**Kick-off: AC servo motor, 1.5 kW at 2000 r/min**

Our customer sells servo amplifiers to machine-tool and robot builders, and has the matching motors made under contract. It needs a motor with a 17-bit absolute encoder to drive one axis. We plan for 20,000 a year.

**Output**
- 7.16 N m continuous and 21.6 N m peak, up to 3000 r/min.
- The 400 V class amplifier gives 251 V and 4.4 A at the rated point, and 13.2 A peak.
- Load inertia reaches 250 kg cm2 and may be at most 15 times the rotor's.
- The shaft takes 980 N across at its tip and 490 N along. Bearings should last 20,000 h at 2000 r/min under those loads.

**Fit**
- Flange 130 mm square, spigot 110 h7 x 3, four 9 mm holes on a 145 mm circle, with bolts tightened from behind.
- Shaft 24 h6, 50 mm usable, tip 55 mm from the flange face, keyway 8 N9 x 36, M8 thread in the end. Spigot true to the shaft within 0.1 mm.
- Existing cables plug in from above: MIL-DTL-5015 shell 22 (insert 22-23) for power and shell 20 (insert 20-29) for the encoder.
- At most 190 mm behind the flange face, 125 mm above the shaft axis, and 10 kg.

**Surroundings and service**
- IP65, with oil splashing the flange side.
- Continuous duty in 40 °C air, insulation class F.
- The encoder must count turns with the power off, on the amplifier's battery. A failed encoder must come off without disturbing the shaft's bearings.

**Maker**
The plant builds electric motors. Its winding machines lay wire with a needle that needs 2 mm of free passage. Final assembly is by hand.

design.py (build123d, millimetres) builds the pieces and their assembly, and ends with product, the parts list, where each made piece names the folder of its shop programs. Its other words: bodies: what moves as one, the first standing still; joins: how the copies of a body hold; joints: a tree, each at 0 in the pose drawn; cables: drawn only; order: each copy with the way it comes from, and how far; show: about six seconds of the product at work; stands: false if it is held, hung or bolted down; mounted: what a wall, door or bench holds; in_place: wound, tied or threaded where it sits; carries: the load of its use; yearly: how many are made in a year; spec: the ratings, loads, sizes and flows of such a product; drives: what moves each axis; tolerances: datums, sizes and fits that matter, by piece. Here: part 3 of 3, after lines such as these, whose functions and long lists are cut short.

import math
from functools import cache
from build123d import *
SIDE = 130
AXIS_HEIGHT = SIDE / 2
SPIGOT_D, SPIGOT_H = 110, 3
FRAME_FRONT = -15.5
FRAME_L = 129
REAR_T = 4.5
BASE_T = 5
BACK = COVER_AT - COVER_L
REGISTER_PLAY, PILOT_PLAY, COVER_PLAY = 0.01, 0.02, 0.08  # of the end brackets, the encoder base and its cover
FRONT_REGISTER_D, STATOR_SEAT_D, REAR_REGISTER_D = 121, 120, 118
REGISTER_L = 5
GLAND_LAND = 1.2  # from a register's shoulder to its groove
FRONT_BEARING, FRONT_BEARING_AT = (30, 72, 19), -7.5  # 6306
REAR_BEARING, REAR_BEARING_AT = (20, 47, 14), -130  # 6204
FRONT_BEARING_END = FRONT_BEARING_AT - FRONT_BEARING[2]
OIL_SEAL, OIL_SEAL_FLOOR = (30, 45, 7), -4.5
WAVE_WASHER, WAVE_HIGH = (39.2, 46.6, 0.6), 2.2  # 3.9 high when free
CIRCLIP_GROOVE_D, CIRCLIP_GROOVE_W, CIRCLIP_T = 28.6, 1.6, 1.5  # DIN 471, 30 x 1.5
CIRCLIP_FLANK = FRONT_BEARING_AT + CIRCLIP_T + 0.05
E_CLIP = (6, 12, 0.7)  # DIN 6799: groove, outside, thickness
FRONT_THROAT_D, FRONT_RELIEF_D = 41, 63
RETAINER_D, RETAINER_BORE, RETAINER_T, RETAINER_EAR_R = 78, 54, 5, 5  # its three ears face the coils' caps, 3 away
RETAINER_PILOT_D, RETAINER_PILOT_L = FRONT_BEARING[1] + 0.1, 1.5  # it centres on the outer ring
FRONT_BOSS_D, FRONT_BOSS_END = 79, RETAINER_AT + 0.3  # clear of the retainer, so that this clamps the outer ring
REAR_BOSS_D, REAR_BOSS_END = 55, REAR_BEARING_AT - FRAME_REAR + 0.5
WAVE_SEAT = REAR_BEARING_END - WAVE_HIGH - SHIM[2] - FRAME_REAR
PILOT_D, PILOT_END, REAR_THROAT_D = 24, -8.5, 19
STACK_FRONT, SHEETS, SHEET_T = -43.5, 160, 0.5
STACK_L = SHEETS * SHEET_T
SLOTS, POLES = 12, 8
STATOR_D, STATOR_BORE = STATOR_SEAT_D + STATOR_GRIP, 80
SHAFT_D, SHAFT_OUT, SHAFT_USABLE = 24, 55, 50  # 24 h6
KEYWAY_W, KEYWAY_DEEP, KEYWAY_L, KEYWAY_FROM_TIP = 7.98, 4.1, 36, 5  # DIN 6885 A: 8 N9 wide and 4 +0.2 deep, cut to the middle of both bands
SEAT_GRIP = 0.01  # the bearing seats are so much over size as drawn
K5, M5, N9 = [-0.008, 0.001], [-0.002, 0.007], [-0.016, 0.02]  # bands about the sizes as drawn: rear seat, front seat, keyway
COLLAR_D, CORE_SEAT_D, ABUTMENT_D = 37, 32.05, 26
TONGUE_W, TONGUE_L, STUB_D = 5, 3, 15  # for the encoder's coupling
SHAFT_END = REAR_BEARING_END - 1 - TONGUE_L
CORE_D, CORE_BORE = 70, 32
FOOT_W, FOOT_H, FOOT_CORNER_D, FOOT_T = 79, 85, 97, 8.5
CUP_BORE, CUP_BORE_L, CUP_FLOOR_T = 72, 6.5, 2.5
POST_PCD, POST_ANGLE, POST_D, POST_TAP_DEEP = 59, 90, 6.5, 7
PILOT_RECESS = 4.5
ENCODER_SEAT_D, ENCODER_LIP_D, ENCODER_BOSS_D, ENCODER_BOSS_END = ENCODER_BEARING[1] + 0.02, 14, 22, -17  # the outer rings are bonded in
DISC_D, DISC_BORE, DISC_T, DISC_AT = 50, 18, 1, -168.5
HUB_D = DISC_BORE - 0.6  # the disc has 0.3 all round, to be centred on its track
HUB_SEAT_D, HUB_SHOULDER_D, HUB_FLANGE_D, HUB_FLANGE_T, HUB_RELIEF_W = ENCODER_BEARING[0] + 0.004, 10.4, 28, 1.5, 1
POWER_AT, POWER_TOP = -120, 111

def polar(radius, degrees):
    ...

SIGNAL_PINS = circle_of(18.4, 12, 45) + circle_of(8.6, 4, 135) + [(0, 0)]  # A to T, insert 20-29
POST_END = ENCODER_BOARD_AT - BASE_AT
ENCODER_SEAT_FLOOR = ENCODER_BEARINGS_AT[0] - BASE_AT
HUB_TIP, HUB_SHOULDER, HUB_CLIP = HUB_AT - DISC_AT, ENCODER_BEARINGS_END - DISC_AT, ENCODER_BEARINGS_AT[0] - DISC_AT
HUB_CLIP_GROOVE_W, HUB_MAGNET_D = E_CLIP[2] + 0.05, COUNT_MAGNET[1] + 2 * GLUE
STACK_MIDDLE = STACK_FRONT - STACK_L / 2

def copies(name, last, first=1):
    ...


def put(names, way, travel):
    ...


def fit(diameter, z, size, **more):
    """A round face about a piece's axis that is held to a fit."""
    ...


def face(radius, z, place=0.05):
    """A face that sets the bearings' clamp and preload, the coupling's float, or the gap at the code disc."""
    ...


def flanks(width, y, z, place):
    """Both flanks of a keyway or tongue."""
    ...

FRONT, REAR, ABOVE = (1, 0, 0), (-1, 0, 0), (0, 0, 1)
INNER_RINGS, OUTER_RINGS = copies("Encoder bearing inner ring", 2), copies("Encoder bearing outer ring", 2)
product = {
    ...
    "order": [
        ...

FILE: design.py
        {"group": "spindle", "steps": [
            put("Encoder hub-1", REAR, 20),
            put([INNER_RINGS[1], OUTER_RINGS[1]], FRONT, 20),
            put("Encoder wave washer-1", FRONT, 15),
            put([INNER_RINGS[0], OUTER_RINGS[0]], FRONT, 15),
            put("Encoder clip-1", (0, -1, 0), 15),
        ]},
        {"group": "sensor board", "steps": [
            put("Encoder board-1", REAR, 10),
            put("Photodiode array-1", FRONT, 10),
            put([*copies("Turn sensor", 2), "Turn counter-1", "Harness socket-1", "Lamp socket-1"], REAR, 10),
            put("Encoder mask-1", FRONT, 10),
        ]},
        {"group": "encoder", "steps": [
            put("Encoder base-1", REAR, 30),
            put("Cover O-ring-1", REAR, 25),
            put("Encoder lamp-1", REAR, 20),
            put("@spindle", REAR, 25),
            put("Encoder disc-1", REAR, 10),  # its track is centred to 0.003 under a microscope, on the turning hub, and then the glue is cured: 0.5 arcmin
            put("Turn count magnet-1", REAR, 10),
            put("@sensor board", REAR, 15),
            put("Lamp plug-1", REAR, 10),
            put(copies("Board washer", 3), REAR, 10),
            put(copies("Spring washer M3", 7, 5), REAR, 10),
            put(copies("Pan screw M3", 3), REAR, 15),  # tightened once the board is aligned: it is shifted over the turning disc until all tracks read strongest
            put("Base O-ring-1", FRONT, 10),
        ]},
        put("Encoder coupling-1", REAR, 15),
        put("@encoder", REAR, 15),  # either way round on the coupling: it stores its offset to the magnets at the final test
        {"group": "cover", "steps": [
            put("Encoder cover-1", REAR, 40),
            put("Encoder receptacle gasket-1", ABOVE, 10),
            put(["Encoder receptacle-1", "Signal insert-1", *copies("Signal contact", len(SIGNAL_PINS))], ABOVE, 20),  # with its harness, plug first
            put(copies("Spring washer M3", 11, 8), ABOVE, 25),
            put(copies("Pan screw M3", 7, 4), ABOVE, 30),
        ]},
        put("Harness plug-1", REAR, 10),
        put("@cover", REAR, 45),
        put(copies("Spring washer M4", 5, 2), REAR, 40),
        put(copies("Cover screw", 4), REAR, 55),  # through cover and base
        put("Rating label-1", (0, -1, 0), 10),
        put(["Approval label-1", "Encoder label-1"], REAR, 10),
    ],
    "show": [
        {"move": {"shaft": 90}, "seconds": 0.7},
        {"move": {"shaft": 180}, "seconds": 0.7},
        {"move": {"shaft": 1080}, "seconds": 2.4, "steady": True},
        {"move": {"shaft": 0}, "seconds": 2.2},
    ],
    # the brackets' registers have 0.043 of play at most, so the flange runs true to the shaft within 0.1 (IEC 60072-1)
    "tolerances": {
        "Front bracket": {"general": "ISO 2768-mK", "datums": [[SIDE / 2 - 5, 0, 0], [SPIGOT_D / 2, 0, 1]], "features": [
            fit(SPIGOT_D, 1, "h7"), fit(OIL_SEAL[1], -1, "H8"), fit(FRONT_BEARING[1], FRONT_BEARING_AT - 8, "H7", position=0.03, ra=0.8),
            fit(FRONT_REGISTER_D - REGISTER_PLAY, FRAME_FRONT - GLAND_LAND / 2, [-0.01, 0.015], position=0.03),
            face(FRONT_RELIEF_D / 2 + 1, FRONT_BEARING_AT), face(FRONT_BOSS_D / 2 - 1, FRONT_BOSS_END), face(SIDE / 2 - 2, FRAME_FRONT)]},
        "Frame": {"general": "ISO 2768-mK", "datums": [[SIDE / 2 - 2, 0, 0], [STATOR_SEAT_D / 2, 0, -FRAME_L / 2]], "features": [
            fit(STATOR_SEAT_D, -FRAME_L / 2, [-0.022, 0]), fit(FRONT_REGISTER_D, -REGISTER_L / 2, [0, 0.022], position=0.025),
            fit(REAR_REGISTER_D, REGISTER_L - FRAME_L, "H6", position=0.025), face(SIDE / 2 - 2, -FRAME_L)]},
        "Rear bracket": {"general": "ISO 2768-mK", "datums": [[SIDE / 2 - 2, 0, 0], [(REAR_REGISTER_D - REGISTER_PLAY) / 2, 0, GLAND_LAND / 2]], "features": [
            fit(REAR_REGISTER_D - REGISTER_PLAY, GLAND_LAND / 2, "js6"), fit(REAR_BEARING[1], REAR_BOSS_END - 5, "H6", position=0.025, ra=0.8),
            fit(PILOT_D - PILOT_PLAY, PILOT_END + 2, "h7", position=0.04), face(WAVE_WASHER[0] / 2, WAVE_SEAT), face(FOOT_W / 2 + 5, -REAR_T)]},
        "Bearing retainer": {"general": "ISO 2768-mK", "datums": [[RETAINER_D / 2 - 1, 0, RETAINER_T]], "features": [
            fit(RETAINER_PILOT_D, RETAINER_T - 1, "H9"), face(RETAINER_PILOT_D / 2 - 2, RETAINER_T - RETAINER_PILOT_L)]},
        "Stator lamination": {"general": "ISO 2768-mK", "features": [{"at": [*polar(STATOR_D / 2, 180 / SLOTS), SHEET_T / 2], "size": [-0.01, 0.01]}]},  # ground on the bonded stack
        "Shaft": {"general": "ISO 2768-mK", "datums": [[COLLAR_D / 2 - 1, 0, FRONT_BEARING_END], [FRONT_BEARING[0] / 2, 0, FRONT_BEARING_AT - 8]], "features": [
            fit(SHAFT_D, SHAFT_OUT / 2, "h6", position=0.02, ra=0.8), fit(FRONT_BEARING[0] + SEAT_GRIP, FRONT_BEARING_AT - 8, M5, ra=0.4), fit(CORE_SEAT_D, STACK_MIDDLE, "js5"),
            fit(REAR_BEARING[0] + SEAT_GRIP, REAR_BEARING_AT - 7, K5, position=0.015, ra=0.4), face(ABUTMENT_D / 2 - 1, REAR_BEARING_AT), face(CIRCLIP_GROOVE_D / 2 + 0.3, CIRCLIP_FLANK, 0.03),
            {"at": [0, SHAFT_D / 2 - 2, SHAFT_OUT - KEYWAY_FROM_TIP], "d": KEYWAY_W, "size": N9}, *flanks(KEYWAY_W, SHAFT_D / 2 - 2, SHAFT_OUT / 2, 0.02),  # the keyway: N9 wide, and central
            {"at": [0, SHAFT_D / 2 - KEYWAY_DEEP, SHAFT_OUT / 2], "place": 0.1}, *flanks(TONGUE_W, 0, SHAFT_END + 1, 0.01), face(STUB_D / 2 - 2, SHAFT_END, 0.1)]},
        "Rotor core": {"general": "ISO 2768-mK", "features": [fit(CORE_BORE, STACK_L / 2, "H6"), fit(CORE_D, STACK_L / 4, "h8")]},

        "Encoder base": {"general": "ISO 2768-mK", "datums": [[PILOT_D / 2 + 5, 0, 0], [PILOT_D / 2, 0, -PILOT_RECESS / 2]], "features": [
            fit(PILOT_D, -PILOT_RECESS / 2, "H7"), fit(ENCODER_SEAT_D, ENCODER_SEAT_FLOOR - 5, "H6", position=0.04), fit(CUP_BORE - COVER_PLAY, -BASE_T - GLAND_LAND / 2, "h8"),
            face(ENCODER_LIP_D / 2 + 0.4, ENCODER_SEAT_FLOOR), face(-(POST_PCD + POST_D) / 2 + 1, POST_END)]},
        "Encoder cover": {"general": "ISO 2768-mK", "datums": [[CUP_BORE / 2 + 2, 0, 0]], "features": [fit(CUP_BORE, -CUP_BORE_L / 2, "H8")]},
        "Encoder hub": {"general": "ISO 2768-mK", "datums": [[HUB_SHOULDER_D / 2 - 0.5, 0, HUB_SHOULDER], [HUB_SEAT_D / 2, 0, HUB_SHOULDER + 5]], "features": [
            fit(HUB_SEAT_D, HUB_SHOULDER + 5, "js5", ra=0.4), fit(HUB_D, -DISC_T / 2, "h9"), fit(HUB_MAGNET_D, -DISC_T / 2, "H9"), face(HUB_FLANGE_D / 2 - 1, 0, 0.03),
            face(E_CLIP[0] / 2 + 0.5, HUB_CLIP + HUB_CLIP_GROOVE_W, 0.03), *flanks(TONGUE_W, 0, HUB_TIP - 1, 0.01)]},
    },
    "stands": False,
    "mounted": ["Front bracket-1"],
    "carries": [{"on": ["Shaft-1"], "newtons": 980}, {"on": ["Shaft-1"], "newtons": 490, "way": REAR}],
    "spec": {
        "size": [SHAFT_OUT - BACK, SIDE, AXIS_HEIGHT + POWER_TOP], "grams": 9800, "volts": 251, "watts": 1500, "ip": 65, "rpm": 3000, "ambient": 40,
        "mates": [["Front bracket-1", "PCD 145"]],
        "loads": [{"on": "Shaft-1", "newtons": 980, "way": [0, 0, -1], "at": [SHAFT_OUT, 0, AXIS_HEIGHT]}, {"joint": "shaft", "newton_metres": 21.6}],
    },
}
